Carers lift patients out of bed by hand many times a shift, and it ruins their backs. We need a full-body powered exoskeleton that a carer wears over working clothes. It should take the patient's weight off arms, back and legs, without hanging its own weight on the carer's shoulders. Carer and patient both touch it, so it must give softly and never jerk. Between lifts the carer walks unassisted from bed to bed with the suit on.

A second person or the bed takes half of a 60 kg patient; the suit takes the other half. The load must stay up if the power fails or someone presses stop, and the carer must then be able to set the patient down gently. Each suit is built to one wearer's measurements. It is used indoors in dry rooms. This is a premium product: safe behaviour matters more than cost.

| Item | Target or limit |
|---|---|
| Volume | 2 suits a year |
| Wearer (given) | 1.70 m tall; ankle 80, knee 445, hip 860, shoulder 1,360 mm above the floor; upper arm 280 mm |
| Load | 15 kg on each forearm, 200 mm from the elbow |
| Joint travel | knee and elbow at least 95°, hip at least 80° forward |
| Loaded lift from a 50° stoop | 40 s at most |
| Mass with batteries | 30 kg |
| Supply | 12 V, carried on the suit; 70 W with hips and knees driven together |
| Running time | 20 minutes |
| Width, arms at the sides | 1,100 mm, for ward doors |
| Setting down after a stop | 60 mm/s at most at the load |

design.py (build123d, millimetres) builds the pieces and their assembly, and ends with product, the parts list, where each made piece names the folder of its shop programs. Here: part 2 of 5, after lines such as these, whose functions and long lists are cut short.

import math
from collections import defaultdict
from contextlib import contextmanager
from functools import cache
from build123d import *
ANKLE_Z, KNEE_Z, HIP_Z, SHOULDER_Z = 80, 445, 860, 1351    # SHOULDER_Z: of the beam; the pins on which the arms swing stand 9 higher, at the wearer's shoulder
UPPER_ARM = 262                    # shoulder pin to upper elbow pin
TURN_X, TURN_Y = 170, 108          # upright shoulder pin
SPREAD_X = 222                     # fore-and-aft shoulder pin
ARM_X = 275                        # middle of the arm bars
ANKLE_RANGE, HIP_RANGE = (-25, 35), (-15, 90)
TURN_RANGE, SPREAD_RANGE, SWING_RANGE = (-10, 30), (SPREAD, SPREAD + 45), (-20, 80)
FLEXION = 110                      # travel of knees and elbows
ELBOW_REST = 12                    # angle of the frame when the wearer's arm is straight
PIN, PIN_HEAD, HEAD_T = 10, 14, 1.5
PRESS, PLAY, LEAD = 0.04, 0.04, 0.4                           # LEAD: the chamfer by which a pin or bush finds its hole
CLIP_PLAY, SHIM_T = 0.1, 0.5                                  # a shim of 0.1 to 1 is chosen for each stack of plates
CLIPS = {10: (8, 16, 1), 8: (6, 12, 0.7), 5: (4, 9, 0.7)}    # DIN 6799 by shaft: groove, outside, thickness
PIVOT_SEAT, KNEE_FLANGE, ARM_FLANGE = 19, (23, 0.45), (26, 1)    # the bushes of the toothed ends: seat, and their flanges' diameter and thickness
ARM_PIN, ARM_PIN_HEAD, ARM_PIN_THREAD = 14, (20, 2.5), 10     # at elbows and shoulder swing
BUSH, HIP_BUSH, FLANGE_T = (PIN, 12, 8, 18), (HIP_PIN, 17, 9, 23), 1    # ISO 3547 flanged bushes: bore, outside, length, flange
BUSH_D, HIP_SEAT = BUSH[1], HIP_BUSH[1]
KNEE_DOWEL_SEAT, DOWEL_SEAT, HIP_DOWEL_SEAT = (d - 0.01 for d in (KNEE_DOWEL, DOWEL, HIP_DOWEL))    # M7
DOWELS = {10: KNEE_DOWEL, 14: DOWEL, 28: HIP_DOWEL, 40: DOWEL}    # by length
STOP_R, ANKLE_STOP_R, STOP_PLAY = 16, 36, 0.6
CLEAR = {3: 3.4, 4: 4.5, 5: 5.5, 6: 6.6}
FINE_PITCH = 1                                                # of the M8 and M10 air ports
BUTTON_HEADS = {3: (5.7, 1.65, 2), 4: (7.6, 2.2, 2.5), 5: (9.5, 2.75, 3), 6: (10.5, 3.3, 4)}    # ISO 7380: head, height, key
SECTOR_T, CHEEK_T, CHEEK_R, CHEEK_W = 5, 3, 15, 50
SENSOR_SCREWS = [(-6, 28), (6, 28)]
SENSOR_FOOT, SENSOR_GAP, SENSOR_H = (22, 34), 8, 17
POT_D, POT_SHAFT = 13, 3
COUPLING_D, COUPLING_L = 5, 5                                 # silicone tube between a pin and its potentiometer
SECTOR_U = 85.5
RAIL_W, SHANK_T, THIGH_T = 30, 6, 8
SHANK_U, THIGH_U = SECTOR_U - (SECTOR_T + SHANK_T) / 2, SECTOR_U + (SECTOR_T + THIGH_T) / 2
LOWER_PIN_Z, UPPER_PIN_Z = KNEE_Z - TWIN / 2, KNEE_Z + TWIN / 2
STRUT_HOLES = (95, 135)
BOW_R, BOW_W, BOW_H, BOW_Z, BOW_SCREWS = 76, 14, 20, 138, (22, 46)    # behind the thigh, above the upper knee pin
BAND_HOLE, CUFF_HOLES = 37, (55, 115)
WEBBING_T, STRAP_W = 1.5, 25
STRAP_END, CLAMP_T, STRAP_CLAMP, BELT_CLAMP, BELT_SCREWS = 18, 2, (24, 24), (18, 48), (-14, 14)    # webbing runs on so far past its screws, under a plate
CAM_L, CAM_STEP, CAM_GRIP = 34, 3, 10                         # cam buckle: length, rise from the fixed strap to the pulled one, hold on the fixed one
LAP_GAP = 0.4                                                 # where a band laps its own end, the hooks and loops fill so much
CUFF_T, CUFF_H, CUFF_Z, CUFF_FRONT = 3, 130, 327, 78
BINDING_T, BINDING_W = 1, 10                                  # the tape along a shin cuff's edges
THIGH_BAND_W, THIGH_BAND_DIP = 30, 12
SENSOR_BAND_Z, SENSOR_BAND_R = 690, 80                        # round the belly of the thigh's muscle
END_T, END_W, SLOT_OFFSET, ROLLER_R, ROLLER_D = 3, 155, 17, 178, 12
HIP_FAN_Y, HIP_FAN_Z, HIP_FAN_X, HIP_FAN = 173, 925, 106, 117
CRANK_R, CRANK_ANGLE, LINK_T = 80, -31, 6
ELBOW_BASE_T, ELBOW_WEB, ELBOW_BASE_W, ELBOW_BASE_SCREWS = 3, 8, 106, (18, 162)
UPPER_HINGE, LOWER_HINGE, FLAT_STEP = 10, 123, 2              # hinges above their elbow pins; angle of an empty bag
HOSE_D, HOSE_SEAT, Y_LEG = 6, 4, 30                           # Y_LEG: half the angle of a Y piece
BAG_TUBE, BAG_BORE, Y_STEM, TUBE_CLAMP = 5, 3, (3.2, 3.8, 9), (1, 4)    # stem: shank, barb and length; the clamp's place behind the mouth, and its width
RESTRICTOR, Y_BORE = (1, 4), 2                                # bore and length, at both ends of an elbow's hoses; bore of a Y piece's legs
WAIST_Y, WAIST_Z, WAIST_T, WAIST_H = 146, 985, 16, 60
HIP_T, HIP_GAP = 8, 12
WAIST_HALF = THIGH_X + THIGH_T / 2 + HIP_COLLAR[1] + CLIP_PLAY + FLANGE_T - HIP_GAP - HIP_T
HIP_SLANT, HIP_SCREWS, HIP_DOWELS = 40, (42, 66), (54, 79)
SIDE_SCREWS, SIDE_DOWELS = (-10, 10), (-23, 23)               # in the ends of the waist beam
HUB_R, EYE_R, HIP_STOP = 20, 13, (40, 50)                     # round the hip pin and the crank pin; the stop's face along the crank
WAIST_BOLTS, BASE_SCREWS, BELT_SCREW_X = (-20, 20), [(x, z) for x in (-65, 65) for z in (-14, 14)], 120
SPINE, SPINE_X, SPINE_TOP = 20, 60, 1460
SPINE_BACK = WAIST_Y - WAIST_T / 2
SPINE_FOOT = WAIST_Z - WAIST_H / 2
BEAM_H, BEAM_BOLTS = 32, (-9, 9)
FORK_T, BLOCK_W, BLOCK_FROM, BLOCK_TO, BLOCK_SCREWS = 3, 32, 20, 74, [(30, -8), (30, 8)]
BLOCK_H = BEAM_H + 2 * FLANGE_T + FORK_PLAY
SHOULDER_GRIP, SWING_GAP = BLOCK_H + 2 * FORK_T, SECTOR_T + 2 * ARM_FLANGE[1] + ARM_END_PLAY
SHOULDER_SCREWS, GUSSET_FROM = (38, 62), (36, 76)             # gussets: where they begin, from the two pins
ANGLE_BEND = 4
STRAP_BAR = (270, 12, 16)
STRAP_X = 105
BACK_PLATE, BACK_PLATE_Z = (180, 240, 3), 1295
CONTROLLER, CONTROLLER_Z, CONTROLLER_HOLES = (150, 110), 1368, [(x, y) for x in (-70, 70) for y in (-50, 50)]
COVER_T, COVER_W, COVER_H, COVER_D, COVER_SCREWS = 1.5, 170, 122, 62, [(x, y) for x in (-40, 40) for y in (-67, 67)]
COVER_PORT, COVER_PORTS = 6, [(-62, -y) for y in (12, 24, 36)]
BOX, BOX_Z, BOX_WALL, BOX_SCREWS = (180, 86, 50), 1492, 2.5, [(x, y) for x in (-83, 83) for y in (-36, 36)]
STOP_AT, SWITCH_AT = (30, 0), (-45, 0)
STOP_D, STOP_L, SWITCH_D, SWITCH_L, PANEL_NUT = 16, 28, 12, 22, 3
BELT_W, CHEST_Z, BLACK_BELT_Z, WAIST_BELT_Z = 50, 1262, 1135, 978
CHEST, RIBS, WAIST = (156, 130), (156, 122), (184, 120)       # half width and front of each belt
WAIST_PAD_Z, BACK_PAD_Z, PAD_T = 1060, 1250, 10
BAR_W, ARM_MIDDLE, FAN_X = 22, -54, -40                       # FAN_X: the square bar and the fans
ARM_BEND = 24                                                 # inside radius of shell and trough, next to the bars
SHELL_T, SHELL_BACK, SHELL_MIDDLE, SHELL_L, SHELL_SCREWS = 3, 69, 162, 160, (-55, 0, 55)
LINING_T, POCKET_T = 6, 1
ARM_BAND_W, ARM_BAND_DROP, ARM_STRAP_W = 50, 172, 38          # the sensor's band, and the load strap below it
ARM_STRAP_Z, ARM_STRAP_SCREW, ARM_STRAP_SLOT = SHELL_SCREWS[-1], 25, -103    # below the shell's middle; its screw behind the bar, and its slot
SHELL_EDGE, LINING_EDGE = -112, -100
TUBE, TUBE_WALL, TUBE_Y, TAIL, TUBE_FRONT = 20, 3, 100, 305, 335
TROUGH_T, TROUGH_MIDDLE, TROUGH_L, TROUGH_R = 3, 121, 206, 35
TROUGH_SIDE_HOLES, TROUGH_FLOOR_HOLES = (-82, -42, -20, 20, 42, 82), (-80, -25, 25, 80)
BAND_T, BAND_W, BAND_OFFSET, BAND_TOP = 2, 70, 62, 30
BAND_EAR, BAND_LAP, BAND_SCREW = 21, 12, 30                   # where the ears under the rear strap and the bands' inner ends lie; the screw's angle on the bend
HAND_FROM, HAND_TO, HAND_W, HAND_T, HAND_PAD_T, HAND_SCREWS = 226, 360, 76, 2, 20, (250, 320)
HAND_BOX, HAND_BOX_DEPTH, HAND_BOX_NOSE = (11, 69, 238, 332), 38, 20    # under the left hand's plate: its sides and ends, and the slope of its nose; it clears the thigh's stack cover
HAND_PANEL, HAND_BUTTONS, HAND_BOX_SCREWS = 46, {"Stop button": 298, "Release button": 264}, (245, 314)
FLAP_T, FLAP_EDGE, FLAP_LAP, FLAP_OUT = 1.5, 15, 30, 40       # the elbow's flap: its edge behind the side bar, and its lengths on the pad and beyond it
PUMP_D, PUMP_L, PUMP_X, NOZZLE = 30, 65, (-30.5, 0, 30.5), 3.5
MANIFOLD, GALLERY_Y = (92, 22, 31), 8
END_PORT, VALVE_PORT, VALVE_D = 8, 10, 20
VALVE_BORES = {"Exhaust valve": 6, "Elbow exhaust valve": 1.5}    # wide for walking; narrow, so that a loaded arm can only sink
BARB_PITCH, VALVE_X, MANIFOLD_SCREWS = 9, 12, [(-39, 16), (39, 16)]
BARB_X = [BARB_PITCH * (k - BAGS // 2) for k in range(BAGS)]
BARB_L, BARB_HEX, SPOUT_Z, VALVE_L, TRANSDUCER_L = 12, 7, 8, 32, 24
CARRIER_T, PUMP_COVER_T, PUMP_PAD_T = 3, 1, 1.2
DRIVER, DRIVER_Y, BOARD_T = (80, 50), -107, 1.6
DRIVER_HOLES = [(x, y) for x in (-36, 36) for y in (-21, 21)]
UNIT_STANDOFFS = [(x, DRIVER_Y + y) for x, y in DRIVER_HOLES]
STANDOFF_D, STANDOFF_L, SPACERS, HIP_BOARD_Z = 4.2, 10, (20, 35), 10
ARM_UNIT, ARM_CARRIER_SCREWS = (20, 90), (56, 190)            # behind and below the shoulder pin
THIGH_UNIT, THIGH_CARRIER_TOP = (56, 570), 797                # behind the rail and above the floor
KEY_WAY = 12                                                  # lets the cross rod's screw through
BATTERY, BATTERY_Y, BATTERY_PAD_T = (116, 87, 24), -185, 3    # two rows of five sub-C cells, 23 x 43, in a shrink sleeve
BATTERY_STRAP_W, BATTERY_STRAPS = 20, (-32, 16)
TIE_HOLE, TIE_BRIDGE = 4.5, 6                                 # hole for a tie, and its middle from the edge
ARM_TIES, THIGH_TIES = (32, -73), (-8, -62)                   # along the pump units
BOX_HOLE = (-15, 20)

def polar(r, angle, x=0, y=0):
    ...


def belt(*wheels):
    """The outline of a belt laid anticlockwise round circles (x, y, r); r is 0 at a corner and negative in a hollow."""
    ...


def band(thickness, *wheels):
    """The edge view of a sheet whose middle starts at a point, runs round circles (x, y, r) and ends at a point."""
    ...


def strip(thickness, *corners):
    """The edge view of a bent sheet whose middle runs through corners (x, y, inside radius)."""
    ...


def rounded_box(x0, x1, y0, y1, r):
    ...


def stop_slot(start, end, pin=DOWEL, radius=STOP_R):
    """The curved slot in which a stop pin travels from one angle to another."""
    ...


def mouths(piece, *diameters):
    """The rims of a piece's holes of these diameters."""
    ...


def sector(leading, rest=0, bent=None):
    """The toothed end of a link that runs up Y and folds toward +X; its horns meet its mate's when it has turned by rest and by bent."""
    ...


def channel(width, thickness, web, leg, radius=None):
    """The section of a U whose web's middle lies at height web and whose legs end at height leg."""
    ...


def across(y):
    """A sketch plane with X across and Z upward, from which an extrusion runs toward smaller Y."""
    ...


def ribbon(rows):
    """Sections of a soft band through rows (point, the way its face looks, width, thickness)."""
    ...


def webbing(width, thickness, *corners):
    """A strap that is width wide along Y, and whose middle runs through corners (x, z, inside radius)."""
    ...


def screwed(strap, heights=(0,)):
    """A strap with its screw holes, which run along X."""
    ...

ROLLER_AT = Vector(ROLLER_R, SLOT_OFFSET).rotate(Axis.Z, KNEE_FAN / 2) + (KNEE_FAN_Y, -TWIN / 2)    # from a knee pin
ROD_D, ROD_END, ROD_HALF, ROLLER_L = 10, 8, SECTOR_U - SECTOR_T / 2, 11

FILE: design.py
@cache
def make_bow_pad():
    """Lines the bow, and stands over both its edges."""
    r, sweep = BOW_R - LINING_T / 2, (22, 158)
    ends = [polar(3, a + way * 90, *polar(r, a)) for a, way in zip(sweep, (-1, 1))]
    with BuildPart() as pad:
        extrude(band(LINING_T, (*ends[0], 0), (0, 0, r), (*ends[1], 0)), amount=BOW_H, both=True)
    return pad.part


@cache
def make_cross_rod():
    """Carries the rollers between the inner strut and the outer one."""
    journal, shoulder = (ROD_END - PLAY) / 2, ROD_HALF - ROLLER_L - 0.3
    with BuildPart() as rod:
        with BuildSketch(Plane.XZ):
            Polygon((0, 0), (ROD_D / 2, 0), (ROD_D / 2, shoulder), (journal, shoulder), (journal, ROD_HALF - 0.3), (journal - 0.3, ROD_HALF), (0, ROD_HALF), align=None)
        revolve(axis=Axis.Z)
        with Locations((0, 0, ROD_HALF)):
            Hole(5 / 2, 10)
            Hole(4.2 / 2, 13)
        mirror(about=Plane.XY)
    return rod.part


@cache
def make_slot_roller():
    with BuildPart() as roller:
        Cylinder(ROLLER_D / 2, ROLLER_L)
        chamfer(roller.edges().filter_by(GeomType.CIRCLE), 0.3)
        Hole(ROD_END / 2)
    return roller.part


TAB_U, THIGH_BAND_U = SECTOR_U + (SECTOR_T + WEBBING_T) / 2, SECTOR_U - (SECTOR_T + WEBBING_T) / 2
TAB_Z, TAB_H, TAB_R, TAB_WRAP = LOWER_PIN_Z - sum(CUFF_HOLES) / 2, 90, 60, 60    # it follows the cuff's curve through TAB_WRAP degrees
TAB_FRONT = CUFF_FRONT - (CUFF_T + WEBBING_T) / 2
THIGH_FACET = 40                                              # the thigh band's buckle lies on a flat across its outer corner
THIGH_BUCKLE = Pos(THIGH_BAND_U - THIGH_FACET / 2, 0, CUFF_FRONT - THIGH_FACET / 2) * Rot(0, 45, 0)


def cuff_layer(width, thickness, lift=0):
    """A band round the shin that lies lift outside the cuff's inner face. Z points forward and Y up."""
    out = WEBBING_T / 2 + lift + thickness / 2
    half, front, start, radius = TAB_U + out, TAB_FRONT + out, STRAP_CLAMP[0] / 2 + 1, TAB_R + WEBBING_T + lift
    return webbing(width, thickness, (half, start), (half, front, radius), (-half, front, radius), (-half, start))


@cache
def make_shin_cuff():
    """Quilted canvas, lined with loop tape: it is sewn to the inner tab, drawn round the shin and pressed onto the outer one."""
    return cuff_layer(CUFF_H, CUFF_T)


@cache
def make_cuff_binding():
    return cuff_layer(BINDING_W, BINDING_T, CUFF_T)


@cache
def make_shin_cuff_tab():
    """Webbing with hook tape."""
    r = TAB_R + WEBBING_T / 2
    centre = TAB_U - r, TAB_FRONT - r
    with BuildPart() as tab:
        with BuildSketch(across(0)):
            add(band(WEBBING_T, (TAB_U, -STRAP_END, 0), (*centre, r), (*polar(2, TAB_WRAP + 90, *polar(r, TAB_WRAP, *centre)), 0)))
        extrude(amount=TAB_H / 2, both=True)
    return screwed(tab.part, [LOWER_PIN_Z - h - TAB_Z for h in CUFF_HOLES])


@cache
def make_thigh_band():
    corner = THIGH_BAND_U - THIGH_FACET, CUFF_FRONT
    return screwed(webbing(THIGH_BAND_W, WEBBING_T, (-THIGH_BAND_U, -STRAP_END), (-THIGH_BAND_U, CUFF_FRONT, 64), (*corner, 20), polar(70, -45, *corner)))


@cache
def make_thigh_buckle_strap():
    corner, end = CUFF_FRONT - THIGH_FACET - CAM_STEP * math.sqrt(2), (THIGH_BUCKLE * Pos(CAM_L / 2 - CAM_GRIP, 0, -CAM_STEP)).position
    return screwed(webbing(THIGH_BAND_W, WEBBING_T, (THIGH_BAND_U, -STRAP_END), (THIGH_BAND_U, corner, 20), (end.X, end.Z)))


@cache
def make_thigh_sensor_band():
    """Light elastic that laps itself on the inner side by hook and loop; it carries the muscle sensor and none of the suit's push."""
    x, y, r, lap = THIGH_U - (THIGH_T + WEBBING_T) / 2, SENSOR_BAND_R, SENSOR_BAND_R - 20, 18
    inner, under = x - 2 * SENSOR_BAND_R, x - 2 * SENSOR_BAND_R + WEBBING_T + LAP_GAP
    with BuildPart() as strap:
        extrude(strip(WEBBING_T, (under, -lap), (under, y, r), (x, y, r), (x, -y, r), (inner, -y, r), (inner, lap)), amount=THIGH_BAND_W / 2, both=True)
    return strap.part


# ================================================================ hips and back
@cache
def make_waist_beam():
    with BuildPart() as beam:
        Box(2 * WAIST_HALF, WAIST_T, WAIST_H)
        for side in (1, -1):
            with Locations(*[Plane((side * WAIST_HALF, 0, z), z_dir=(side, 0, 0)) for z in SIDE_SCREWS]):
                Hole(6 / 2, 14)
                Hole(5 / 2, 17)
            with Locations(*[Plane((side * WAIST_HALF, 0, z), z_dir=(side, 0, 0)) for z in SIDE_DOWELS]):
                Hole(HIP_DOWEL_SEAT / 2, 22)
            for d, holes in ((6, [(SPINE_X, z) for z in WAIST_BOLTS]), (6, [(HIP_FAN_X + x, z) for x, z in BASE_SCREWS]), (4, [(BELT_SCREW_X, WAIST_BELT_Z - WAIST_Z + z) for z in BELT_SCREWS])):
                with Locations(*[Plane((side * x, 0, z), z_dir=(0, 1, 0)) for x, z in holes]):
                    Hole(d / 2)
    return beam.part


@cache
def make_waist_side_plate():
    """Runs along X from the hip pin back to the end of the waist beam; dowels carry the hip's torque there, and line up the hip's two bushes."""
    bolts, dowels = ([tuple(Vector(WAIST_Y, WAIST_Z - HIP_Z + z).rotate(Axis.Z, -HIP_SLANT))[:2] for z in heights] for heights in (SIDE_SCREWS, SIDE_DOWELS))
    with BuildPart() as plate:
        with BuildSketch():
            add(belt((0, 0, 22), (*dowels[0], 10), (*dowels[1], 10)))
            add(belt((105, 1, 8), (158, 2, 10)), mode=Mode.SUBTRACT)
        extrude(amount=HIP_T / 2, both=True)
        Hole(HIP_SEAT / 2)
        with Locations(*bolts):
            Hole(CLEAR[6] / 2)
        with Locations(*[(r, 0) for r in HIP_SCREWS]):
            Hole(6 / 2)
        with Locations(*dowels, *[(r, 0) for r in HIP_DOWELS]):
            Hole(HIP_DOWEL_SEAT / 2)
        chamfer(mouths(plate, HIP_SEAT), LEAD)
    return plate.part


@cache
def make_hip_cheek():
    with BuildPart() as cheek:
        extrude(belt((0, 0, HUB_R), (0, HIP_DOWELS[1], 11)), amount=HIP_T / 2, both=True)
        Hole(HIP_SEAT / 2)
        with Locations(*[(0, r) for r in HIP_SCREWS]):
            Hole(CLEAR[6] / 2)
        with Locations(*[(0, r) for r in HIP_DOWELS]):
            Hole(HIP_DOWEL_SEAT / 2)
        with Locations(*SENSOR_SCREWS):
            Hole(3 / 2)
        chamfer(mouths(cheek, HIP_SEAT), LEAD)
    return cheek.part


@cache
def make_hip_spacer():
    """The back of the thigh rail's crank meets its nose, so that the fan can't overstretch the hip."""
    facing = CRANK_ANGLE + math.degrees(math.acos((HUB_R - EYE_R) / CRANK_R)) - HIP_RANGE[0] + 90 - HIP_SLANT
    nose = [(*polar(along, facing - 90, *polar(HUB_R + 2, facing)), 2) for along in HIP_STOP]
    with BuildPart() as spacer:
        extrude(belt((0, HIP_SCREWS[0], 11), *nose, (0, HIP_DOWELS[1], 11)), amount=HIP_GAP / 2, both=True)
        with Locations(*[(0, r) for r in HIP_SCREWS]):
            Hole(CLEAR[6] / 2)
        with Locations(*[(0, r) for r in HIP_DOWELS]):
            Hole(HIP_DOWEL_SEAT / 2)
    return spacer.part


PULL_ROD = Vector(HIP_FAN_Y, HIP_FAN_Z - HIP_Z)


@cache
def make_pull_rod():
    """With the crank and the fan's lever it makes a parallelogram, so the hip turns as the fan does."""
    with BuildPart() as rod:
        extrude(belt((0, 0, 12), (PULL_ROD.length, 0, 12)), amount=LINK_T / 2, both=True)
        with Locations((0, 0), (PULL_ROD.length, 0)):
            Hole(BUSH_D / 2)
        chamfer(mouths(rod, BUSH_D), LEAD)
    return rod.part


STRAP_BAR_Z = SPINE_TOP - STRAP_BAR[2] / 2
PLATE_SCREW_Z = 1405


@cache
def make_spine_bar():
    with BuildPart() as bar:
        Box(SPINE, SPINE, SPINE_TOP - SPINE_FOOT, align=(Align.CENTER, Align.CENTER, Align.MIN))
        for d, heights in ((CLEAR[6], [WAIST_Z + z for z in WAIST_BOLTS] + [SHOULDER_Z + z for z in BEAM_BOLTS]), (4, [belt_z + z for belt_z in (BLACK_BELT_Z, CHEST_Z) for z in BELT_SCREWS]), (5, [PLATE_SCREW_Z, STRAP_BAR_Z])):
            with Locations(*[Plane((0, 0, z - SPINE_FOOT), z_dir=(0, 1, 0)) for z in heights]):
                Hole(d / 2)
    return bar.part


@cache
def make_shoulder_beam():
    with BuildPart() as beam:
        Box(2 * (TURN_X + 12), SPINE, BEAM_H)
        for side in (1, -1):
            with Locations((side * TURN_X, 0)):
                Hole(BUSH_D / 2)
            with Locations((side * (TURN_X - STOP_R), 0)):
                Hole(DOWEL_SEAT / 2)
            with Locations(*[Plane((side * SPINE_X, 0, z), z_dir=(0, 1, 0)) for z in BEAM_BOLTS]):
                Hole(6 / 2)
        chamfer(mouths(beam, BUSH_D), LEAD)
    return beam.part


@cache
def make_strap_bar():
    with BuildPart() as bar:
        Box(*STRAP_BAR)
        with Locations(*[Plane((x, 0, 0), z_dir=(0, 1, 0)) for x in (-SPINE_X, SPINE_X)]):
            Hole(CLEAR[5] / 2)
        with Locations((-STRAP_X, 0), (STRAP_X, 0)):
            Hole(4 / 2)
    return bar.part


@cache
def make_back_plate():
    """Carries the controller and the switch box; its Y is the height above the floor, less BACK_PLATE_Z."""
    width, height, thickness = BACK_PLATE
    rows = lambda z, holes: [(x, z + y - BACK_PLATE_Z) for x, y in holes]
    with BuildPart() as plate:
        with BuildSketch():
            add(rounded_box(-width / 2, width / 2, 0, height, 6))
            with Locations(*rows(CONTROLLER_Z, [(0, 0)])):    # lightened behind the controller
                RectangleRounded(90, 90, 10, mode=Mode.SUBTRACT)
        extrude(amount=thickness)
        for d, holes in ((CLEAR[6], rows(SHOULDER_Z, [(x, z) for x in (-SPINE_X, SPINE_X) for z in BEAM_BOLTS])),
                         (CLEAR[5], rows(PLATE_SCREW_Z, [(-SPINE_X, 0), (SPINE_X, 0)])),
                         (STANDOFF_D, rows(CONTROLLER_Z, CONTROLLER_HOLES)), (3, rows(CONTROLLER_Z, COVER_SCREWS)), (CLEAR[3], rows(BOX_Z, BOX_SCREWS))):
            with Locations(*holes):
                Hole(d / 2)
    return plate.part


@cache
def make_controller_cover():
    """A white folded hood, open at both sides for the looms."""
    t, y, foot = COVER_T, COVER_H / 2 - COVER_T / 2, COVER_H / 2 + 11
    with BuildPart() as cover:
        with BuildSketch(Plane.YZ):
            add(strip(t, (foot, t / 2), (y, t / 2, t), (y, COVER_D, t), (-y, COVER_D, t), (-y, t / 2, t), (-foot, t / 2)))
        extrude(amount=COVER_W / 2, both=True)
        with Locations(*COVER_SCREWS):
            Hole(CLEAR[3] / 2)
        with GridLocations(14, 60, 7, 2):
            Box(5, 30, 3 * COVER_D, mode=Mode.SUBTRACT)
        with Locations(*COVER_PORTS):
            Box(COVER_PORT, COVER_PORT, 3 * COVER_D, mode=Mode.SUBTRACT)
    return cover.part


@cache
def make_switch_box():
    with BuildPart() as box:
        extrude(rounded_box(-BOX[0] / 2, BOX[0] / 2, -BOX[1] / 2, BOX[1] / 2, 6), amount=BOX[2])
        fillet(box.edges().group_by(Axis.Z)[-1], 4)
        with BuildSketch():
            RectangleRounded(BOX[0] - 2 * BOX_WALL, BOX[1] - 2 * BOX_WALL, 6 - BOX_WALL)
            with Locations(*BOX_SCREWS):
                Circle(5, mode=Mode.SUBTRACT)
        extrude(amount=BOX[2] - BOX_WALL, mode=Mode.SUBTRACT)
        with Locations(*BOX_SCREWS):
            Cylinder(4 / 2, 7, align=(Align.CENTER, Align.CENTER, Align.MIN), mode=Mode.SUBTRACT)
        for at, d in ((STOP_AT, STOP_D + 0.3), (SWITCH_AT, SWITCH_D + 0.3)):
            with Locations((*at, BOX[2])):
                Hole(d / 2, BOX_WALL)
        with Locations(*[Plane((side * BOX[0] / 2, *BOX_HOLE), z_dir=(side, 0, 0)) for side in (1, -1)]):
            Hole(6, BOX_WALL)
    return box.part


# ================================================================ shoulders and arms
@cache
def make_shoulder_fork_plate():
    with BuildPart() as plate:
        with BuildSketch():
            add(belt((-11, 0, 15), (BLOCK_TO - 3, 3 - BLOCK_W / 2, 3), (BLOCK_TO - 3, BLOCK_W / 2 - 3, 3)))
            add(stop_slot(180 + TURN_RANGE[0], 180 + TURN_RANGE[1]), mode=Mode.SUBTRACT)
        extrude(amount=FORK_T / 2, both=True)
        Hole(PIN / 2)
        with Locations(*BLOCK_SCREWS):
            Hole(CLEAR[6] / 2)
        chamfer(mouths(plate, PIN), LEAD)
    return plate.part


SPREAD_DOWEL, SPREAD_SLOT = polar(STOP_R, sum(SPREAD_RANGE) / 2, SPREAD_X - TURN_X), (SPREAD_RANGE[1] - SPREAD_RANGE[0]) / 2


@cache
def make_shoulder_block():
    """Its origin lies on the upright pin."""
    with BuildPart() as block:
        with Locations((BLOCK_FROM, 0, 0)):
            Box(BLOCK_TO - BLOCK_FROM, BLOCK_W, BLOCK_H, align=(Align.MIN, Align.CENTER, Align.CENTER))
        with Locations(*BLOCK_SCREWS):
            Hole(6 / 2)
        for (x, z), d in (((SPREAD_X - TURN_X, 0), BUSH_D), (SPREAD_DOWEL, DOWEL_SEAT)):
            with Locations(Plane((x, 0, z), z_dir=(0, 1, 0))):
                Hole(d / 2)
        chamfer(mouths(block, BUSH_D), LEAD)
    return block.part


@cache
def make_shoulder_bumper():
    with BuildPart() as bumper:
        extrude(rounded_box(38, BLOCK_TO, -BLOCK_W / 2, BLOCK_W / 2, 5), amount=PAD_T)
    return bumper.part


def shoulder_cheek(outer):
    """An angle from the fore-and-aft pin, which is its Y axis, round the shoulder to the swing pin."""
    x, y, r = ARM_X - SPREAD_X + outer * (SWING_GAP + CHEEK_T) / 2, TURN_Y + outer * (SHOULDER_GRIP - CHEEK_T) / 2, BEAM_H / 2
    side, back = Plane((x, 0, 0), x_dir=(0, 1, 0), z_dir=(1, 0, 0)), across(y)
    with BuildPart() as cheek:
        extrude(strip(CHEEK_T, (x, 0), (x, y, ANGLE_BEND), (0, y)), amount=r, both=True)
        with BuildSketch(side, back):
            Circle(r)
        extrude(amount=CHEEK_T / 2, both=True)
        with BuildSketch(back):
            Circle(PIN / 2)
            add(stop_slot(-SPREAD_SLOT, SPREAD_SLOT))
        extrude(amount=CHEEK_T, both=True, mode=Mode.SUBTRACT)
        for d, holes in ((ARM_PIN if outer > 0 else PIN, [0]), (DOWEL_SEAT, [STOP_R]), (CLEAR[3] if outer > 0 else 3, SHOULDER_SCREWS)):
            with Locations(*[side.location * Pos(h, 0) for h in holes]):
                Hole(d / 2)
    return cheek.part


@cache
def make_outer_shoulder_cheek():
    return shoulder_cheek(1)


@cache
def make_inner_shoulder_cheek():
    return shoulder_cheek(-1)


def shoulder_packing(thickness):
    with BuildPart() as packing:
        extrude(rounded_box(SHOULDER_SCREWS[0] - 10, SHOULDER_SCREWS[1] + 10, -BEAM_H / 2, BEAM_H / 2, 3), amount=thickness / 2, both=True)
        with Locations(*[(y, 0) for y in SHOULDER_SCREWS]):
            Hole(CLEAR[3] / 2)
    return packing.part


@cache
def make_shoulder_spacer():
    return shoulder_packing(SWING_GAP - SHIM_T)


@cache
def make_shoulder_shim():
    """Chosen to suit the bushed bar before the gussets are welded in."""
    return shoulder_packing(SHIM_T)


@cache
def make_shoulder_gusset():
    """Two are TIG-welded between the cheeks and close their corner to a box, which the load on the forearm can't twist."""
    x0, x1 = (ARM_X - SPREAD_X + side * SWING_GAP / 2 for side in (-1, 1))
    y0, y1 = (TURN_Y + side * (SHOULDER_GRIP / 2 - CHEEK_T) for side in (-1, 1))
    (x, y), heel = GUSSET_FROM, ANGLE_BEND + CHEEK_T
    with BuildPart() as gusset:
        extrude(belt((x0, y, 0), (x1, y, 0), (x1 - ANGLE_BEND, y1 - ANGLE_BEND, ANGLE_BEND), (x, y1, 0), (x, y0, 0), (x0 - heel, y0 - heel, -heel)), amount=CHEEK_T / 2, both=True)
    return gusset.part


ELBOW_ENDS = ELBOW_REST / 2, (ELBOW_REST + FLEXION) / 2       # at each pin


@cache
def make_upper_arm_bar():
    """From the toothed end at the elbow up to the shoulder; +X is forward."""
    with BuildPart() as bar:
        with BuildSketch():
            add(sector(True, *ELBOW_ENDS))
            add(belt((-BAR_W / 2, 0, 0), (BAR_W / 2, 0, 0), (BAR_W / 2 + 20, UPPER_ARM - 36, -20), (0, UPPER_ARM, 23), (-BAR_W / 2 - 20, UPPER_ARM - 36, -20)))
            with Locations((0, UPPER_ARM)):
                add(stop_slot(180 - SWING_RANGE[1], 180 - SWING_RANGE[0]), mode=Mode.SUBTRACT)
        extrude(amount=SECTOR_T / 2, both=True)
        with Locations((0, 0), (0, UPPER_ARM)):
            Hole(PIVOT_SEAT / 2)
        chamfer(mouths(bar, PIVOT_SEAT), LEAD)
        with Locations(*SENSOR_SCREWS, *[(x, UPPER_ARM - y) for x, y in SENSOR_SCREWS]):
            Hole(3 / 2)
        with Locations(*[(0, UPPER_ARM - d) for d in (*ARM_CARRIER_SCREWS, *[SHELL_MIDDLE + z for z in SHELL_SCREWS])]):
            Hole(5 / 2)
    return bar.part


@cache
def make_forearm_side_bar():
    with BuildPart() as bar:
        with BuildSketch():
            add(sector(False, *ELBOW_ENDS))
            add(rounded_box(-BAR_W / 2, BAR_W / 2, 0, TROUGH_MIDDLE + TROUGH_L / 2, 3))
        extrude(amount=SECTOR_T / 2, both=True)
        Hole(PIVOT_SEAT / 2)
        chamfer(mouths(bar, PIVOT_SEAT), LEAD)
        with Locations(*[(0, TROUGH_MIDDLE + s) for s in TROUGH_SIDE_HOLES[:2]]):
            Hole(4 / 2)
        with Locations(*[(0, TROUGH_MIDDLE + s) for s in TROUGH_SIDE_HOLES[2:]]):
            Hole(CLEAR[4] / 2)
    return bar.part


def sideways(heights, y=0):
    """Places of holes through the side of a piece that lies against an arm bar."""
    return [Plane((0, y, z), z_dir=(1, 0, 0)) for z in heights]


def backward(heights):
    """Places of holes through the back of a piece, in line with the square bar and the fans."""
    return [Plane((FAN_X, 0, z), z_dir=(0, 1, 0)) for z in heights]


def arm_angle(inset, thickness, edge):
    """The section of what lies inset inside the outer faces of the upper arm's shell."""
    x, y = -SECTOR_T / 2 - inset - thickness / 2, SHELL_BACK - inset - thickness / 2
    return strip(thickness, (x, -BAR_W / 2), (x, y, ARM_BEND + SHELL_T - inset - thickness), (edge, y))


@cache
def make_upper_arm_shell():
    """It has the load strap's screw hole and slot at both ends, so that it serves either arm."""
    with BuildPart() as shell:
        extrude(arm_angle(0, SHELL_T, SHELL_EDGE), amount=SHELL_L / 2, both=True)
        with BuildSketch(across(SHELL_BACK)):
            with Locations((ARM_STRAP_SLOT, ARM_STRAP_Z), (ARM_STRAP_SLOT, -ARM_STRAP_Z)):
                SlotCenterToCenter(ARM_STRAP_W, SHELL_T, rotation=90)
        extrude(amount=SHELL_T, mode=Mode.SUBTRACT)
        with Locations(*sideways([ARM_STRAP_Z, -ARM_STRAP_Z], ARM_STRAP_SCREW)):
            Hole(4 / 2, 2 * SHELL_T)
        tip = ARM_CARRIER_SCREWS[1] - SHELL_MIDDLE    # clears the tip of the carrier's screw, on the left arm and on the right
        with Locations(*sideways([*SHELL_SCREWS, tip, -tip])):
            Hole(CLEAR[5] / 2)
        with Locations(*backward([SHELL_MIDDLE - UPPER_ARM + UPPER_HINGE + r for r in ELBOW_BASE_SCREWS])):
            Hole(4 / 2)
    return shell.part


@cache
def make_upper_arm_pad():
    with BuildPart() as pad:
        extrude(arm_angle(SHELL_T, LINING_T, LINING_EDGE), amount=SHELL_L / 2, both=True)
        with Locations(*sideways(SHELL_SCREWS)):
            Hole(5.5)
        with BuildSketch(Plane.YZ):
            with Locations((ARM_STRAP_SCREW, ARM_STRAP_Z), (ARM_STRAP_SCREW, -ARM_STRAP_Z)):
                RectangleRounded(*[size + 1 for size in STRAP_CLAMP], 3)
        extrude(amount=-3 * LINING_T, mode=Mode.SUBTRACT)
    return pad.part


ARM_BAND_FRONT = -38


@cache
def make_upper_arm_band():
    """Elastic that laps itself on the inner side by hook and loop; it holds the muscle sensor on the biceps, and carries none of the load."""
    inset = SHELL_T + LINING_T + WEBBING_T / 2
    x, y, inner = -SECTOR_T / 2 - inset, SHELL_BACK - inset, 2 * ARM_MIDDLE + 4
    under, heel = inner + WEBBING_T + LAP_GAP, ARM_BEND - LINING_T - WEBBING_T
    with BuildPart() as strap:
        extrude(strip(WEBBING_T, (under, -6), (under, y, 30), (x, y, heel), (x, ARM_BAND_FRONT, 32), (inner, ARM_BAND_FRONT, 32), (inner, 28)), amount=ARM_BAND_W / 2, both=True)
        with Locations(Plane(((x + inner) / 2, ARM_BAND_FRONT - 5, 0), z_dir=(0, -1, 0))):
            Hole(5.5, 10)
    return strap.part


@cache
def make_sensor_pocket():
    """Sewn on the band over the muscle sensor, which stands on z = 0."""
    (_, long, high), t = MUSCLE_SENSOR, POCKET_T
    wall, foot = long / 2 + 1.5 * t, ARM_BAND_W / 2 - 1
    with BuildPart() as pocket:
        with BuildSketch(Plane.YZ):
            add(strip(t, (-foot, t / 2), (-wall - 2, t / 2, t), (-wall, high + t / 2, t), (wall, high + t / 2, t), (wall + 2, t / 2, t), (foot, t / 2)))
        extrude(amount=MUSCLE_SENSOR[0] / 2 + 1, both=True)
    return pocket.part


ARM_STRAP_X = -SECTOR_T / 2 - SHELL_T - WEBBING_T / 2


@cache
def make_upper_arm_strap():
    """Webbing that doesn't stretch: it ties the loaded frame to the arm with up to 330 N. From its clamp it runs round the arm and through the shell's slot, and is pulled back onto itself by hook and loop."""
    t, x, inner, back = WEBBING_T, ARM_STRAP_X, ARM_STRAP_SLOT, SHELL_BACK + WEBBING_T
    outer, lap = SHELL_EDGE - t / 2, inner - t - LAP_GAP
    with BuildPart() as strap:
        extrude(strip(t, (x, ARM_STRAP_SCREW + STRAP_CLAMP[0] / 2 + 4), (x, ARM_BAND_FRONT, 26), (inner, ARM_BAND_FRONT, 26), (inner, back, t), (outer, back, t),
                      (outer, SHELL_BACK - 8, 6), (lap, SHELL_BACK - 28, 6), (lap, -10)), amount=ARM_STRAP_W / 2, both=True)
        for y, d in ((ARM_STRAP_SCREW, CLEAR[4]), (0, 11)):
            with Locations(Plane((0, y, 0), z_dir=(1, 0, 0))):
                Hole(d / 2, 10)
    return strap.part


TROUGH_BACK, TROUGH_SIDE = TUBE_Y - TUBE / 2, -SECTOR_T / 2
HEEL_R, INNER_R = ARM_BEND + TROUGH_T, TROUGH_R + TROUGH_T    # outside radii of the trough's outer and inner bend
HEEL_AT = TROUGH_SIDE - HEEL_R, TROUGH_BACK - HEEL_R
INNER_X = 2 * ARM_MIDDLE - TROUGH_SIDE - BAND_T / 2           # middle of a band on the trough's inner wall


def band_screw(z):
    """The plane of the trough's outer face under a screw that holds the rear band."""
    return Plane((*polar(HEEL_R, BAND_SCREW, *HEEL_AT), z), z_dir=polar(1, BAND_SCREW))


BAND_SCREW_Z = BAND_W / 2 - 12                                # from the band's middle
BAND_SCREWS = [band_screw(end * BAND_OFFSET + edge * BAND_SCREW_Z) for end in (1, -1) for edge in (1, -1)]


def trough_section(inset, thickness):
    x, y, depth = TROUGH_SIDE - inset - thickness / 2, TROUGH_BACK - inset - thickness / 2, inset + thickness
    return strip(thickness, (x, -BAR_W / 2), (x, y, HEEL_R - depth), (2 * ARM_MIDDLE - x, y, INNER_R - depth), (2 * ARM_MIDDLE - x, BAND_LAP))


@cache
def make_forearm_trough():
    """Alike at both ends, so that it serves either arm; the straps are stuck to its two ears."""
    with BuildPart() as trough:
        extrude(trough_section(0, TROUGH_T), amount=TROUGH_L / 2, both=True)
        with BuildSketch(Plane.YZ.offset(TROUGH_SIDE)):
            for z in (-BAND_OFFSET, BAND_OFFSET):
                add(rounded_box(-BAND_EAR, 0, z - BAND_W / 2, z + BAND_W / 2, 3))
        extrude(amount=-TROUGH_T)
        with Locations(*sideways(TROUGH_SIDE_HOLES)):
            Hole(CLEAR[4] / 2)
        with Locations(*backward(TROUGH_FLOOR_HOLES)):
            Hole(CLEAR[3] / 2)
        with Locations(*BAND_SCREWS):
            Hole(4 / 2, 2 * TROUGH_T)
    return trough.part

@cache
def make_forearm_pad():
    """Screw heads and nuts lie sunk in its holes."""
    with BuildPart() as pad:
        extrude(trough_section(TROUGH_T, LINING_T), amount=TROUGH_L / 2, both=True)
        with Locations(*sideways(TROUGH_SIDE_HOLES), *backward(TROUGH_FLOOR_HOLES)):
            Hole(5.5)
    return pad.part


@cache
def make_elbow_flap():
    """Soft sheet that runs on from the trough's outer bend, and keeps the elbow from the fan's hinge."""
    depth = TROUGH_T + LINING_T + FLAP_T
    x, y = TROUGH_SIDE - depth + FLAP_T / 2, TROUGH_BACK - depth + FLAP_T / 2
    with BuildPart() as flap:
        extrude(strip(FLAP_T, (x, FLAP_EDGE), (x, y, HEEL_R - depth), (HEEL_AT[0] - 3, y)), amount=(FLAP_LAP + FLAP_OUT) / 2, both=True)
    return flap.part


def forearm_band(x, start):
    """Runs from the side bar, under the square bar and up the inner side, where it is faced with hook tape."""
    outer, inner, corner, heel = HEEL_R + BAND_T / 2, INNER_R + BAND_T / 2, 1.5 * BAND_T, TUBE_Y + TUBE / 2 - BAND_T
    return band(BAND_T, (x, start, 0), (x - outer, HEEL_AT[1], outer), (FAN_X + TUBE / 2, heel, corner), (FAN_X - TUBE / 2, heel, corner),
                (INNER_X + inner, TROUGH_BACK - INNER_R, inner), (INNER_X, BAND_LAP, 0))


@cache
def make_forearm_band():
    with BuildPart() as strap:
        extrude(forearm_band(TROUGH_SIDE + BAND_T / 2, BAR_W / 2), amount=BAND_W / 2, both=True)
        with Locations(*[band_screw(end * BAND_SCREW_Z).offset(BAND_T) for end in (1, -1)]):
            Hole(CLEAR[4] / 2, 2 * BAND_T)
    return strap.part


@cache
def make_forearm_strap():
    """Lined with loop tape: it is drawn over the arm and pressed onto the band's inner side."""
    x, inner = TROUGH_SIDE + BAND_T / 2, INNER_X - BAND_T
    with BuildPart() as strap:
        extrude(strip(BAND_T, (x, -BAR_W / 2), (x, -BAND_TOP, BAND_TOP - BAND_EAR - BAND_T / 2), (inner, -BAND_TOP, INNER_R), (inner, TROUGH_BACK - INNER_R)), amount=BAND_W / 2, both=True)
    return strap.part


@cache
def make_wrist_band():
    with BuildPart() as strap:
        extrude(forearm_band((SECTOR_T + BAND_T) / 2, -BAR_W / 2), amount=BAND_W / 2, both=True)
        with Locations(*[plane.offset(10) for plane in sideways([s - BAND_OFFSET for s in TROUGH_SIDE_HOLES[4:]])]):
            Hole(CLEAR[4] / 2, 20)
    return strap.part


TUBE_HOLES = {4: [LOWER_HINGE + r for r in ELBOW_BASE_SCREWS], 3: [-TROUGH_MIDDLE - s for s in TROUGH_FLOOR_HOLES] + [-s for s in HAND_SCREWS]}


@cache
def make_forearm_bar():
    """Square tube from under the hand to the end of the tail; z = 0 is level with the lower elbow pin."""
    with BuildPart() as tube:
        with BuildSketch(Plane.XY.offset(-TUBE_FRONT)):
            Rectangle(TUBE, TUBE)
            Rectangle(TUBE - 2 * TUBE_WALL, TUBE - 2 * TUBE_WALL, mode=Mode.SUBTRACT)
        extrude(amount=TUBE_FRONT + TAIL)
        for d, heights in TUBE_HOLES.items():
            with Locations(*[Plane((0, -TUBE / 2, z), z_dir=(0, -1, 0)) for z in heights]):
                Hole(d / 2, TUBE_WALL)
    return tube.part


def hand_rest(thickness, hole):
    with BuildPart() as rest:
        side = HAND_W / 2
        extrude(belt((4 - side, HAND_FROM + 4, 4), (side - 4, HAND_FROM + 4, 4), (side - 20, HAND_TO - 20, 20), (20 - side, HAND_TO - 20, 20)), amount=thickness)
        with Locations(*[(0, s) for s in HAND_SCREWS]):
            Hole(hole / 2)
    return rest.part


@cache
def make_hand_plate():
    return hand_rest(HAND_T, CLEAR[3])


@cache
def make_button_plate():
    """The left hand's plate, with a lobe that roofs the stop and the release button."""
    with BuildPart() as plate:
        add(hand_rest(HAND_T, CLEAR[3]))
        extrude(rounded_box(*HAND_BOX, 6), amount=HAND_T)
        with Locations(*[(HAND_PANEL, y) for y in HAND_BOX_SCREWS]):
            Hole(CLEAR[3] / 2)
    return plate.part


def hand_box_side(inset):
    """The hand's box as it is seen along X, inset within its ends and its floor; it is open above."""
    _, _, rear, front = HAND_BOX
    r, floor = 8 - inset, 8 - HAND_BOX_DEPTH
    return belt((rear + inset, 0, 0), (rear + 8, floor, r), (front - HAND_BOX_NOSE - 4, floor, r), (front - 1.2 * inset, 0, 0))


@cache
def make_button_box():
    """Holds the two buttons toward the thumb, sunk behind its rim, where neither hand nor patient bears on them. It shuts in their leads, and its nose slides over bedding."""
    inner, outer, rear, _ = HAND_BOX
    with BuildPart() as box:
        with BuildSketch(Plane.YZ.offset(inner)):
            add(hand_box_side(0))
        extrude(amount=outer - inner)
        extrude(rounded_box(*HAND_BOX, 6), amount=-HAND_BOX_DEPTH, mode=Mode.INTERSECT)
        for start, end in ((inner + BOX_WALL, HAND_PANEL - BOX_WALL), (HAND_PANEL, outer)):
            with BuildSketch(Plane.YZ.offset(start)):
                add(hand_box_side(BOX_WALL))
            extrude(amount=end - start, mode=Mode.SUBTRACT)
        with Locations(*[(HAND_PANEL, y) for y in HAND_BOX_SCREWS]):
            Cylinder(5, 10, align=(Align.CENTER, Align.CENTER, Align.MAX))
            Cylinder(4 / 2, 7, align=(Align.CENTER, Align.CENTER, Align.MAX), mode=Mode.SUBTRACT)
        for y, d in zip(HAND_BUTTONS.values(), (STOP_D, SWITCH_D)):
            with Locations(Plane((HAND_PANEL, y, -HAND_BOX_DEPTH / 2), z_dir=(1, 0, 0))):
                Hole((d + 0.3) / 2, BOX_WALL)
        with BuildSketch(across(rear + 2 * BOX_WALL)):
            with Locations((inner + 10, 0)):
                SlotCenterToCenter(26, 8, rotation=90)
        extrude(amount=2 * BOX_WALL, mode=Mode.SUBTRACT)
    return box.part


@cache
def make_hand_pad():
    return hand_rest(HAND_PAD_T, 15)


# ================================================================ pump units
def unit_holes():
    """The holes that a plate needs to carry a manifold and its driver board."""
    with BuildSketch() as holes:
        with Locations(*MANIFOLD_SCREWS):
            Circle(3 / 2)
        with Locations(*UNIT_STANDOFFS):
            Circle(STANDOFF_D / 2)
    return holes.sketch


@cache
def make_manifold():
    """One gallery joins the pumps, the barbs, the exhaust valve and the transducer; relief and bleed valves close its ends."""
    width, depth, height = MANIFOLD
    level = PUMP_D / 2
    with BuildPart() as block:
        Box(width, depth, height, align=(Align.CENTER, Align.MIN, Align.MIN))
        ends = [Plane((side * width / 2, GALLERY_Y, level), z_dir=(side, 0, 0)) for side in (1, -1)]
        with Locations(ends[0]):
            Hole((END_PORT - FINE_PITCH) / 2)
        with Locations(*ends):
            Hole(END_PORT / 2, 6.5)
        with Locations(Plane((VALVE_X, depth, level), z_dir=(0, 1, 0))):
            Hole(VALVE_PORT / 2, 7.5)
            Hole((VALVE_PORT - FINE_PITCH) / 2, depth - GALLERY_Y)
        for ports, reach in (([Plane((x, GALLERY_Y, height)) for x in BARB_X], height - level),
                             ([Plane((-VALVE_X, depth, level), z_dir=(0, 1, 0))], depth - GALLERY_Y)):
            with Locations(*ports):
                Hole(5 / 2, 5.5)
                Hole(4.2 / 2, 8)
                Hole(2.5 / 2, reach)
        with Locations(*[Plane((x, 0, level), z_dir=(0, -1, 0)) for x in PUMP_X]):
            Hole(NOZZLE / 2, GALLERY_Y)
        with Locations(*MANIFOLD_SCREWS):
            Hole(CLEAR[3] / 2)
    return block.part


@cache
def make_pump_cover():
    """Its flanges run on beside the manifold, above the valves, so that it is stiff where it is screwed down."""
    width, depth, height = MANIFOLD
    with BuildPart() as cover:
        with BuildSketch(across(depth + 1)):
            add(channel(width + 4 * PUMP_COVER_T, PUMP_COVER_T, height + PUMP_COVER_T / 2, 3))
        extrude(amount=depth + PUMP_L - 5)
        with BuildSketch(Plane.YZ):
            add(rounded_box(-2, 2 * depth, -height, height - 8, 3))
        extrude(amount=width, both=True, mode=Mode.SUBTRACT)
        with BuildSketch(Plane.XY.offset(height)):
            with Locations((0, GALLERY_Y)):
                SlotCenterToCenter(2 * BARB_X[-1], 10)
        extrude(amount=PUMP_COVER_T, mode=Mode.SUBTRACT)
        with Locations(*MANIFOLD_SCREWS):
            Hole(CLEAR[3] / 2)
    return cover.part


@cache
def make_pump_pad():
    """Rubber under the cover, which squeezes it by a sixth onto the three pumps."""
    with BuildPart() as pad:
        extrude(rounded_box(-42, 42, -26, -4, 3), amount=PUMP_PAD_T)
    return pad.part


@cache
def make_arm_carrier():
    bar, side, low = -ARM_UNIT[0], MANIFOLD[0] / 2, DRIVER_Y - DRIVER[1] / 2 - 2
    screws = [(bar, ARM_UNIT[1] - d) for d in ARM_CARRIER_SCREWS]
    with BuildPart() as plate:
        with BuildSketch():
            add(belt((4 - side, low + 4, 4), (side - 4, low + 4, 4), (side - 4, MANIFOLD[1] - 2, 4), (bar + 26, MANIFOLD[1] + 12, -10), (*screws[0], 10), (6 - side, ARM_TIES[0] + 2, 6)))
            add(unit_holes(), mode=Mode.SUBTRACT)
        extrude(amount=CARRIER_T / 2, both=True)
        with Locations(*screws, *[(bar, ARM_UNIT[1] - SHELL_MIDDLE + z) for z in SHELL_SCREWS]):    # the last three clear the tips of the shell's screws
            Hole(CLEAR[5] / 2)
        with Locations(*[(TIE_BRIDGE - side, y) for y in ARM_TIES]):
            Hole(TIE_HOLE / 2)
    return plate.part


THIGH_CARRIER_SCREWS = [UPPER_PIN_Z + h for h in STRUT_HOLES] + [THIGH_CARRIER_TOP]


@cache
def make_thigh_carrier():
    rail, level = THIGH_UNIT
    with BuildPart() as plate:
        with BuildSketch():
            add(rounded_box(-BATTERY[0] / 2, rail + RAIL_W / 2, BATTERY_Y - BATTERY[1] / 2 - CARRIER_T - 8, MANIFOLD[1] + 4, 8))
            add(unit_holes(), mode=Mode.SUBTRACT)
            with Locations(*[(x, BATTERY_Y + end * (BATTERY[1] + CARRIER_T) / 2) for x in BATTERY_STRAPS for end in (1, -1)]):
                SlotCenterToCenter(BATTERY_STRAP_W + 1, CARRIER_T, mode=Mode.SUBTRACT)
            with Locations((-6, BATTERY_Y)):    # lightened under the battery
                RectangleRounded(68, 62, 8, mode=Mode.SUBTRACT)
        extrude(amount=CARRIER_T / 2, both=True)
        with Locations(*[(rail, level - z) for z in THIGH_CARRIER_SCREWS]):
            Hole(CLEAR[5] / 2)
        with Locations((rail - ROLLER_AT.X, level - UPPER_PIN_Z - ROLLER_AT.Y)):
            Hole(KEY_WAY / 2)
    return plate.part


@cache
def make_battery_pad():
    """Keeps the pack from sliding in its straps, and lifts it over the head of the carrier's screw."""
    with BuildPart() as pad:
        with BuildSketch():
            RectangleRounded(BATTERY[0] - 16, BATTERY[1] - 6, 5)
        extrude(amount=BATTERY_PAD_T)
    return pad.part


def card(size, holes, thickness, hole=3.2):
    with BuildPart() as board:
        with BuildSketch():
            RectangleRounded(*size, 2)
        extrude(amount=thickness)
        with Locations(*holes):
            Hole(hole / 2)
    return board.part


@cache
def make_driver_board():
    return card(DRIVER, DRIVER_HOLES, BOARD_T)


@cache
def make_fuse_board():
    return card(DRIVER, DRIVER_HOLES, BOARD_T)


@cache
def make_controller_board():
    return card(CONTROLLER, CONTROLLER_HOLES, BOARD_T)


@cache
def make_stack_cover():
    return card([size + 8 for size in DRIVER], DRIVER_HOLES, COVER_T, CLEAR[3])


# ================================================================ straps and pads of the trunk
BUCKLE_BAR, BUCKLE_LOCK, BELT_FRONT_R = 26, 34, 88            # the bar that a belt goes round and the one that locks it, from the buckle's middle
PLY = WEBBING_T + LAP_GAP                                     # from a belt to the tail that lies on it
BAR_R, LOCK_R = WEBBING_T, 2


def half_belt(size, back, screw, rear, tail):
    """From its clamp on the frame round one side of the trunk and the buckle's bar, and back on itself through tail degrees of the front corner; the wearer pulls that tail."""
    (half, front), t = size, WEBBING_T
    r, turn, lock = BELT_FRONT_R + t / 2, BAR_R + t / 2, LOCK_R + t / 2
    centre = half - r, r - front
    with BuildPart() as strap:
        extrude(band(t, (screw - STRAP_END, back, 0), (half - rear - t / 2, back - rear - t / 2, -rear - t / 2), (*centre, -r), (BUCKLE_BAR, -front - turn, turn),
                     (BUCKLE_LOCK, -front - PLY - lock, -lock), (*centre, r + PLY), (*polar(3, tail, *polar(r + PLY, tail - 90, *centre)), 0)), amount=BELT_W / 2, both=True)
        with Locations(*[Plane((screw, back + 5, z), z_dir=(0, 1, 0)) for z in BELT_SCREWS]):
            Hole(CLEAR[4] / 2, 10)
    return strap.part


@cache
def make_chest_strap():
    return half_belt(CHEST, SPINE_BACK + WEBBING_T / 2, SPINE_X, 80, 56)


@cache
def make_rib_belt():
    return half_belt(RIBS, SPINE_BACK + WEBBING_T / 2, SPINE_X, 80, 25)


@cache
def make_waist_belt():
    return half_belt(WAIST, SPINE_BACK - WEBBING_T / 2, BELT_SCREW_X, 48, 40)


PAD_Y = SPINE_BACK - SPINE


@cache
def make_waist_pad():
    with BuildPart() as pad:
        y = PAD_Y - PAD_T / 2
        extrude(strip(PAD_T, (172, 0), (172, y, 70), (-172, y, 70), (-172, 0)), amount=42, both=True)
    return pad.part


@cache
def make_back_pad():
    with BuildPart() as pad:
        extrude(rounded_box(-105, 105, -84, 84, 30), amount=PAD_T)
    return pad.part


BACK_BAND_Y, BACK_SENSOR_X = PAD_Y - 4, 35


@cache
def make_back_sensor_band():
    """Light elastic, sewn into the rib belt; it holds two muscle sensors on the back, clear of the frame."""
    x = RIBS[0] - WEBBING_T
    with BuildPart() as strap:
        extrude(strip(WEBBING_T, (x, -25), (x, BACK_BAND_Y, 80), (-x, BACK_BAND_Y, 80), (-x, -25)), amount=THIGH_BAND_W / 2, both=True)
    return strap.part


@cache
def make_strap_hanger():
    """Webbing from the strap bar to the crest of a shoulder strap."""
    with BuildPart() as hanger:
        extrude(rounded_box(-19, 19, -110, 10, 3), amount=WEBBING_T)
        Hole(CLEAR[4] / 2)
    return hanger.part


LOCK_BARS, LOCK_W = (-8, 0, 10), 38                           # a ladder lock's lip, its middle bar and the one that it hangs by


@cache
def make_strap_loop():
    """Webbing from the sash up round a ladder lock's middle bar and back under its lip; it ends in the loop by which the shoulder strap is pulled tight."""
    t, (lip, middle, _) = WEBBING_T, LOCK_BARS
    turn, lock = BAR_R + t / 2, LOCK_R + t / 2
    with BuildPart() as loop:
        with BuildSketch(Plane.YZ):
            add(band(t, (-40, 0, 0), (middle, turn, turn), (lip, PLY + lock, -lock), (24, 16, 6), (4, 21, 11), (-8, 14, 0)))
        extrude(amount=LOCK_W / 2, both=True)
    return loop.part


@cache
def make_lock_tab():
    """Folded round a ladder lock's top bar, and sewn on the end of a shoulder strap."""
    turn, top = BAR_R + WEBBING_T / 2, LOCK_BARS[-1]
    with BuildPart() as tab:
        with BuildSketch(Plane.YZ):
            add(band(WEBBING_T, (top + 28, PLY, 0), (top + 9, PLY + 4, -4), (top, turn, turn), (top + 28, 0, 0)))
        extrude(amount=LOCK_W / 2, both=True)
    return tab.part


STRAP_T, STRAP_PAD_T = 4, 8
STRAP_ROWS = [((92, 88, 1396), (0.1, 1, 0.3), 74), ((100, 66, 1438), (0.1, 0.7, 0.7), 78), ((STRAP_X, 30, 1454), (0, 0, 1), 78), ((STRAP_X, -8, 1453), (0, -0.1, 1), 78),
              ((104, -58, 1428), (0.2, -0.65, 0.75), 78), ((98, -96, 1382), (0.2, -0.9, 0.45), 74), ((89, -113.5, 1346), (0.25, -1, 0.15), 68), ((88, -115.5, 1317), (0.25, -1, 0), 58)]


def shoulder_layer(side, lift, thickness):
    """One layer of a shoulder strap, lift off its middle."""
    rows = [(Vector(side * x, y, z), Vector(side * u, v, w).normalized(), width) for (x, y, z), (u, v, w), width in STRAP_ROWS]
    sections = ribbon([(point + face * lift, face, width, thickness) for point, face, width in rows])
    with BuildPart() as layer:
        loft(sections[:4])
        loft(sections[3:])
    return layer.part


@cache
def make_shoulder_strap(side):
    return shoulder_layer(side, STRAP_PAD_T / 2, STRAP_T)


@cache
def make_shoulder_padding(side):
    return shoulder_layer(side, -STRAP_T / 2, STRAP_PAD_T)


KNOT = (0, -142, 1040)


@cache
def make_sash():
    """Runs from both shoulder straps down to the sides, forward again, and is tied in a bow."""
    front = (0, -1, 0)
    with BuildPart() as sash:
        with Locations(KNOT):
            Box(40, 26, 34)
        fillet(sash.edges(), 11)
        for s in (1, -1):
            loft(ribbon([((s * 89, -120.3, 1280), (s * 0.25, -1, 0), 30, 3), ((s * 97, -117.5, 1260), (s * 0.3, -1, 0), 28, 3), ((s * 116, -104, 1236), (s * 0.55, -1, 0), 26, 3),
                         ((s * 140, -78, 1210), (s, -0.7, 0.2), 24, 3), ((s * 157, -50, 1168), (s, -0.25, 0.15), 24, 3), ((s * 158.2, -30, 1122), (s, 0, 0), 24, 3)]))
            loft(ribbon([((s * 160, -18, 1140), (s, 0, 0), 26, 3.5), ((s * 153, -72, 1108), (s, -0.5, 0), 24, 4), ((s * 114, -116, 1080), (s * 0.5, -1, 0), 22, 4),
                         ((s * 60, -134, 1056), (s * 0.15, -1, 0), 22, 4), ((s * 6, -140, 1042), front, 20, 4)]))
            loft(ribbon([((s * 7, -146, 1038), front, 18, 5), ((s * 50, -150, 1026), front, 34, 6), ((s * 100, -146, 1002), front, 46, 6), ((s * 148, -134, 972), front, 42, 4)]))
            loft(ribbon([((s * 4, -138, 1034), front, 16, 4), ((s * 34, -140, 996), front, 32, 3), ((s * 70, -138, 950), front, 48, 3), ((s * 104, -134, 904), front, 52, 3)]))
    return sash.part


# ================================================================ bought parts
def turned(*profile):
    """A solid round Z with this half section (r, z)."""
    with BuildPart() as part:
        with BuildSketch(Plane.XZ):
            Polygon(*profile, align=None)
        revolve(axis=Axis.Z)
    return part.part


def ring(bore, outside, start, end):
    return turned((bore / 2, start), (outside / 2, start), (outside / 2, end), (bore / 2, end))


@cache
def make_screw(d, length):
    head, high, key = BUTTON_HEADS[d]
    with BuildPart() as screw:
        with BuildSketch(Plane.XZ):
            with BuildLine():
                Polyline((0.4 * head / 2 + 0.6, high), (0, high), (0, -length), (d / 2 - 0.4, -length), (d / 2, 0.4 - length), (d / 2, 0), (head / 2, 0), (head / 2, 0.15 * high))
                RadiusArc((head / 2, 0.15 * high), (0.4 * head / 2 + 0.6, high), -0.6 * head)
            make_face()
        revolve(axis=Axis.Z)
        with BuildSketch(Plane.XY.offset(high)):
            RegularPolygon(key / 2, 6, major_radius=False)
        extrude(amount=-0.6 * high, mode=Mode.SUBTRACT)
    return screw.part


@cache
def make_nut():
    with BuildPart() as nut:
        with BuildSketch():
            RegularPolygon(7 / 2, 6, major_radius=False)
        extrude(amount=3.2)
        add(ring(4, 6.6, 3.2, 5))
        Hole(4 / 2)
    return nut.part


@cache
def make_clip(shaft):
    groove, outside, thickness = CLIPS[shaft]
    with BuildPart() as clip:
        with BuildSketch():
            Circle(outside / 2)
            Circle(groove / 2, mode=Mode.SUBTRACT)
            Rectangle(outside, 0.82 * groove, align=(Align.MIN, Align.CENTER), mode=Mode.SUBTRACT)
        extrude(amount=thickness)
    return clip.part


@cache
def make_dowel(length):
    r = DOWELS[length] / 2
    return turned((0, 0), (r - 0.5, 0), (r, 0.5), (r, length - 0.5), (r - 0.5, length), (0, length))


@cache
def make_bush(sizes):
    bore, outside, length, flange = sizes
    return turned((bore / 2, 0), (flange / 2, 0), (flange / 2, FLANGE_T), (outside / 2, FLANGE_T), (outside / 2, length), (bore / 2, length))


@cache
def make_standoff():
    return ring(3, STANDOFF_D, 0, STANDOFF_L)


@cache
def make_board_spacer(length):
    with BuildPart() as spacer:
        with BuildSketch():
            RegularPolygon(5.5 / 2, 6, major_radius=False)
        extrude(amount=length)
        Cylinder(3 / 2, 6, align=(Align.CENTER, Align.CENTER, Align.MAX))
        with Locations((0, 0, length)):
            Hole(3 / 2, 7)
    return spacer.part


@cache
def make_insert():
    return ring(3, 4, -5, 0)


@cache
def make_potentiometer():
    r, bore = (POT_D - PLAY) / 2, POT_SHAFT / 2 + 0.05
    return turned((bore, SENSOR_GAP), (r, SENSOR_GAP), (r, SENSOR_H + 1), (r - 1, SENSOR_H + 2), (0, SENSOR_H + 2), (0, SENSOR_H - 3), (bore, SENSOR_H - 3))


@cache
def make_potentiometer_shaft():
    r = (POT_SHAFT - PLAY) / 2
    return turned((0, 1.5), (r, 1.5), (r, SENSOR_H - 3.1), (0, SENSOR_H - 3.1))


@cache
def make_coupling():
    return ring(POT_SHAFT, COUPLING_D - PLAY, 0, COUPLING_L)


@cache
def make_pump():
    """Its nozzle points up Z from z = 0; head, then the motor's can."""
    r, nozzle = PUMP_D / 2, (NOZZLE - PLAY) / 2
    return turned((1, 4.5), (nozzle, 4.5), (nozzle, 0), (r, 0), (r, -28), (r - 2, -30), (r - 2.8, -30), (r - 2.8, 2 - PUMP_L), (r - 4, 1 - PUMP_L), (3, 1 - PUMP_L), (3, -PUMP_L), (0, -PUMP_L), (0, -8), (1, -8))


def ported(*profile, d=5, bore=2.5, stud=4.5):
    """A fitting with a threaded stud under z = 0."""
    return turned((bore / 2, -stud), (d / 2, -stud), (d / 2, 0), *profile, (0, profile[-1][1]), (0, 2), (bore / 2, 2))


END_STUD, VALVE_STUD = 5, 6


@cache
def make_exhaust_valve(name):
    r = VALVE_D / 2
    return ported((r - 2, 0), (r - 2, 8), (r, 8), (r, VALVE_L - 1), (r - 1, VALVE_L), d=VALVE_PORT, bore=VALVE_BORES[name], stud=VALVE_STUD)


@cache
def make_pressure_transducer():
    return ported((6, 0), (6, TRANSDUCER_L - 4), (3, TRANSDUCER_L))


@cache
def make_relief_valve():
    return ported((5.5, 0), (5.5, 9), (3, 9), (3, 12), d=END_PORT, bore=4, stud=END_STUD)


@cache
def make_bleed_valve():
    return ported((5.5, 0), (5.5, 5), (2, 5), (2, 7), (5.5, 7), (5.5, 12), d=END_PORT, bore=4, stud=END_STUD)


def spout():
    return turned((0, 0), (2, 0), (2, BARB_L - 4), (2.6, BARB_L - 4), (1.8, BARB_L), (0, BARB_L))


@cache
def make_barb():
    with BuildPart() as barb:
        with BuildSketch():
            RegularPolygon(BARB_HEX / 2, 6, major_radius=False)
        extrude(amount=3)
        Cylinder(5 / 2, 4.5, align=(Align.CENTER, Align.CENTER, Align.MAX))
        add(spout())
        Hole(RESTRICTOR[0] / 2)    # only the elbows have these barbs
    return barb.part


@cache
def make_elbow_barb():
    """A banjo that is aimed before its bolt is tightened; the spout points along Y."""
    with BuildPart() as barb:
        add(ported((BARB_HEX / 2, 0), (BARB_HEX / 2, SPOUT_Z + 4), (2.5, SPOUT_Z + 5)))
        with Locations(aim((0, 0, SPOUT_Z), Y)):
            add(spout())
            Cylinder(2.5 / 2, BARB_L, align=(Align.CENTER, Align.CENTER, Align.MIN), mode=Mode.SUBTRACT)
        Cylinder(2.5 / 2, SPOUT_Z + 1.5, align=(Align.CENTER, Align.CENTER, Align.MIN), mode=Mode.SUBTRACT)
    return barb.part


Y_HUB = 4


def y_leg(way):
    """A leg of a Y piece whose stem goes down Z into a tube."""
    return Pos(0, 0, Y_HUB) * Rot(0, way * Y_LEG, 0) * Pos(0, 0, Y_HUB)


@cache
def make_y_piece():
    shank, barb, stem = Y_STEM
    with BuildPart() as fork:
        add(turned((0, -stem), (1.4, -stem), (barb / 2, 3 - stem), (shank / 2, 3 - stem), (shank / 2, 0), (HOSE_D / 2, 0), (HOSE_D / 2, Y_HUB + 2), (0, Y_HUB + 3)))
        with Locations(y_leg(1), y_leg(-1)):
            Cylinder(2.4, Y_HUB, align=(Align.CENTER, Align.CENTER, Align.MAX))
            add(spout())
        with Locations(*[y_leg(way) * Pos(0, 0, BARB_L) for way in (1, -1)]):
            Hole(Y_BORE / 2, BARB_L + Y_HUB)
        with Locations(Plane((0, 0, -stem), z_dir=(0, 0, -1))):
            Hole(1.8 / 2, stem + 1 + Y_HUB)
    return fork.part
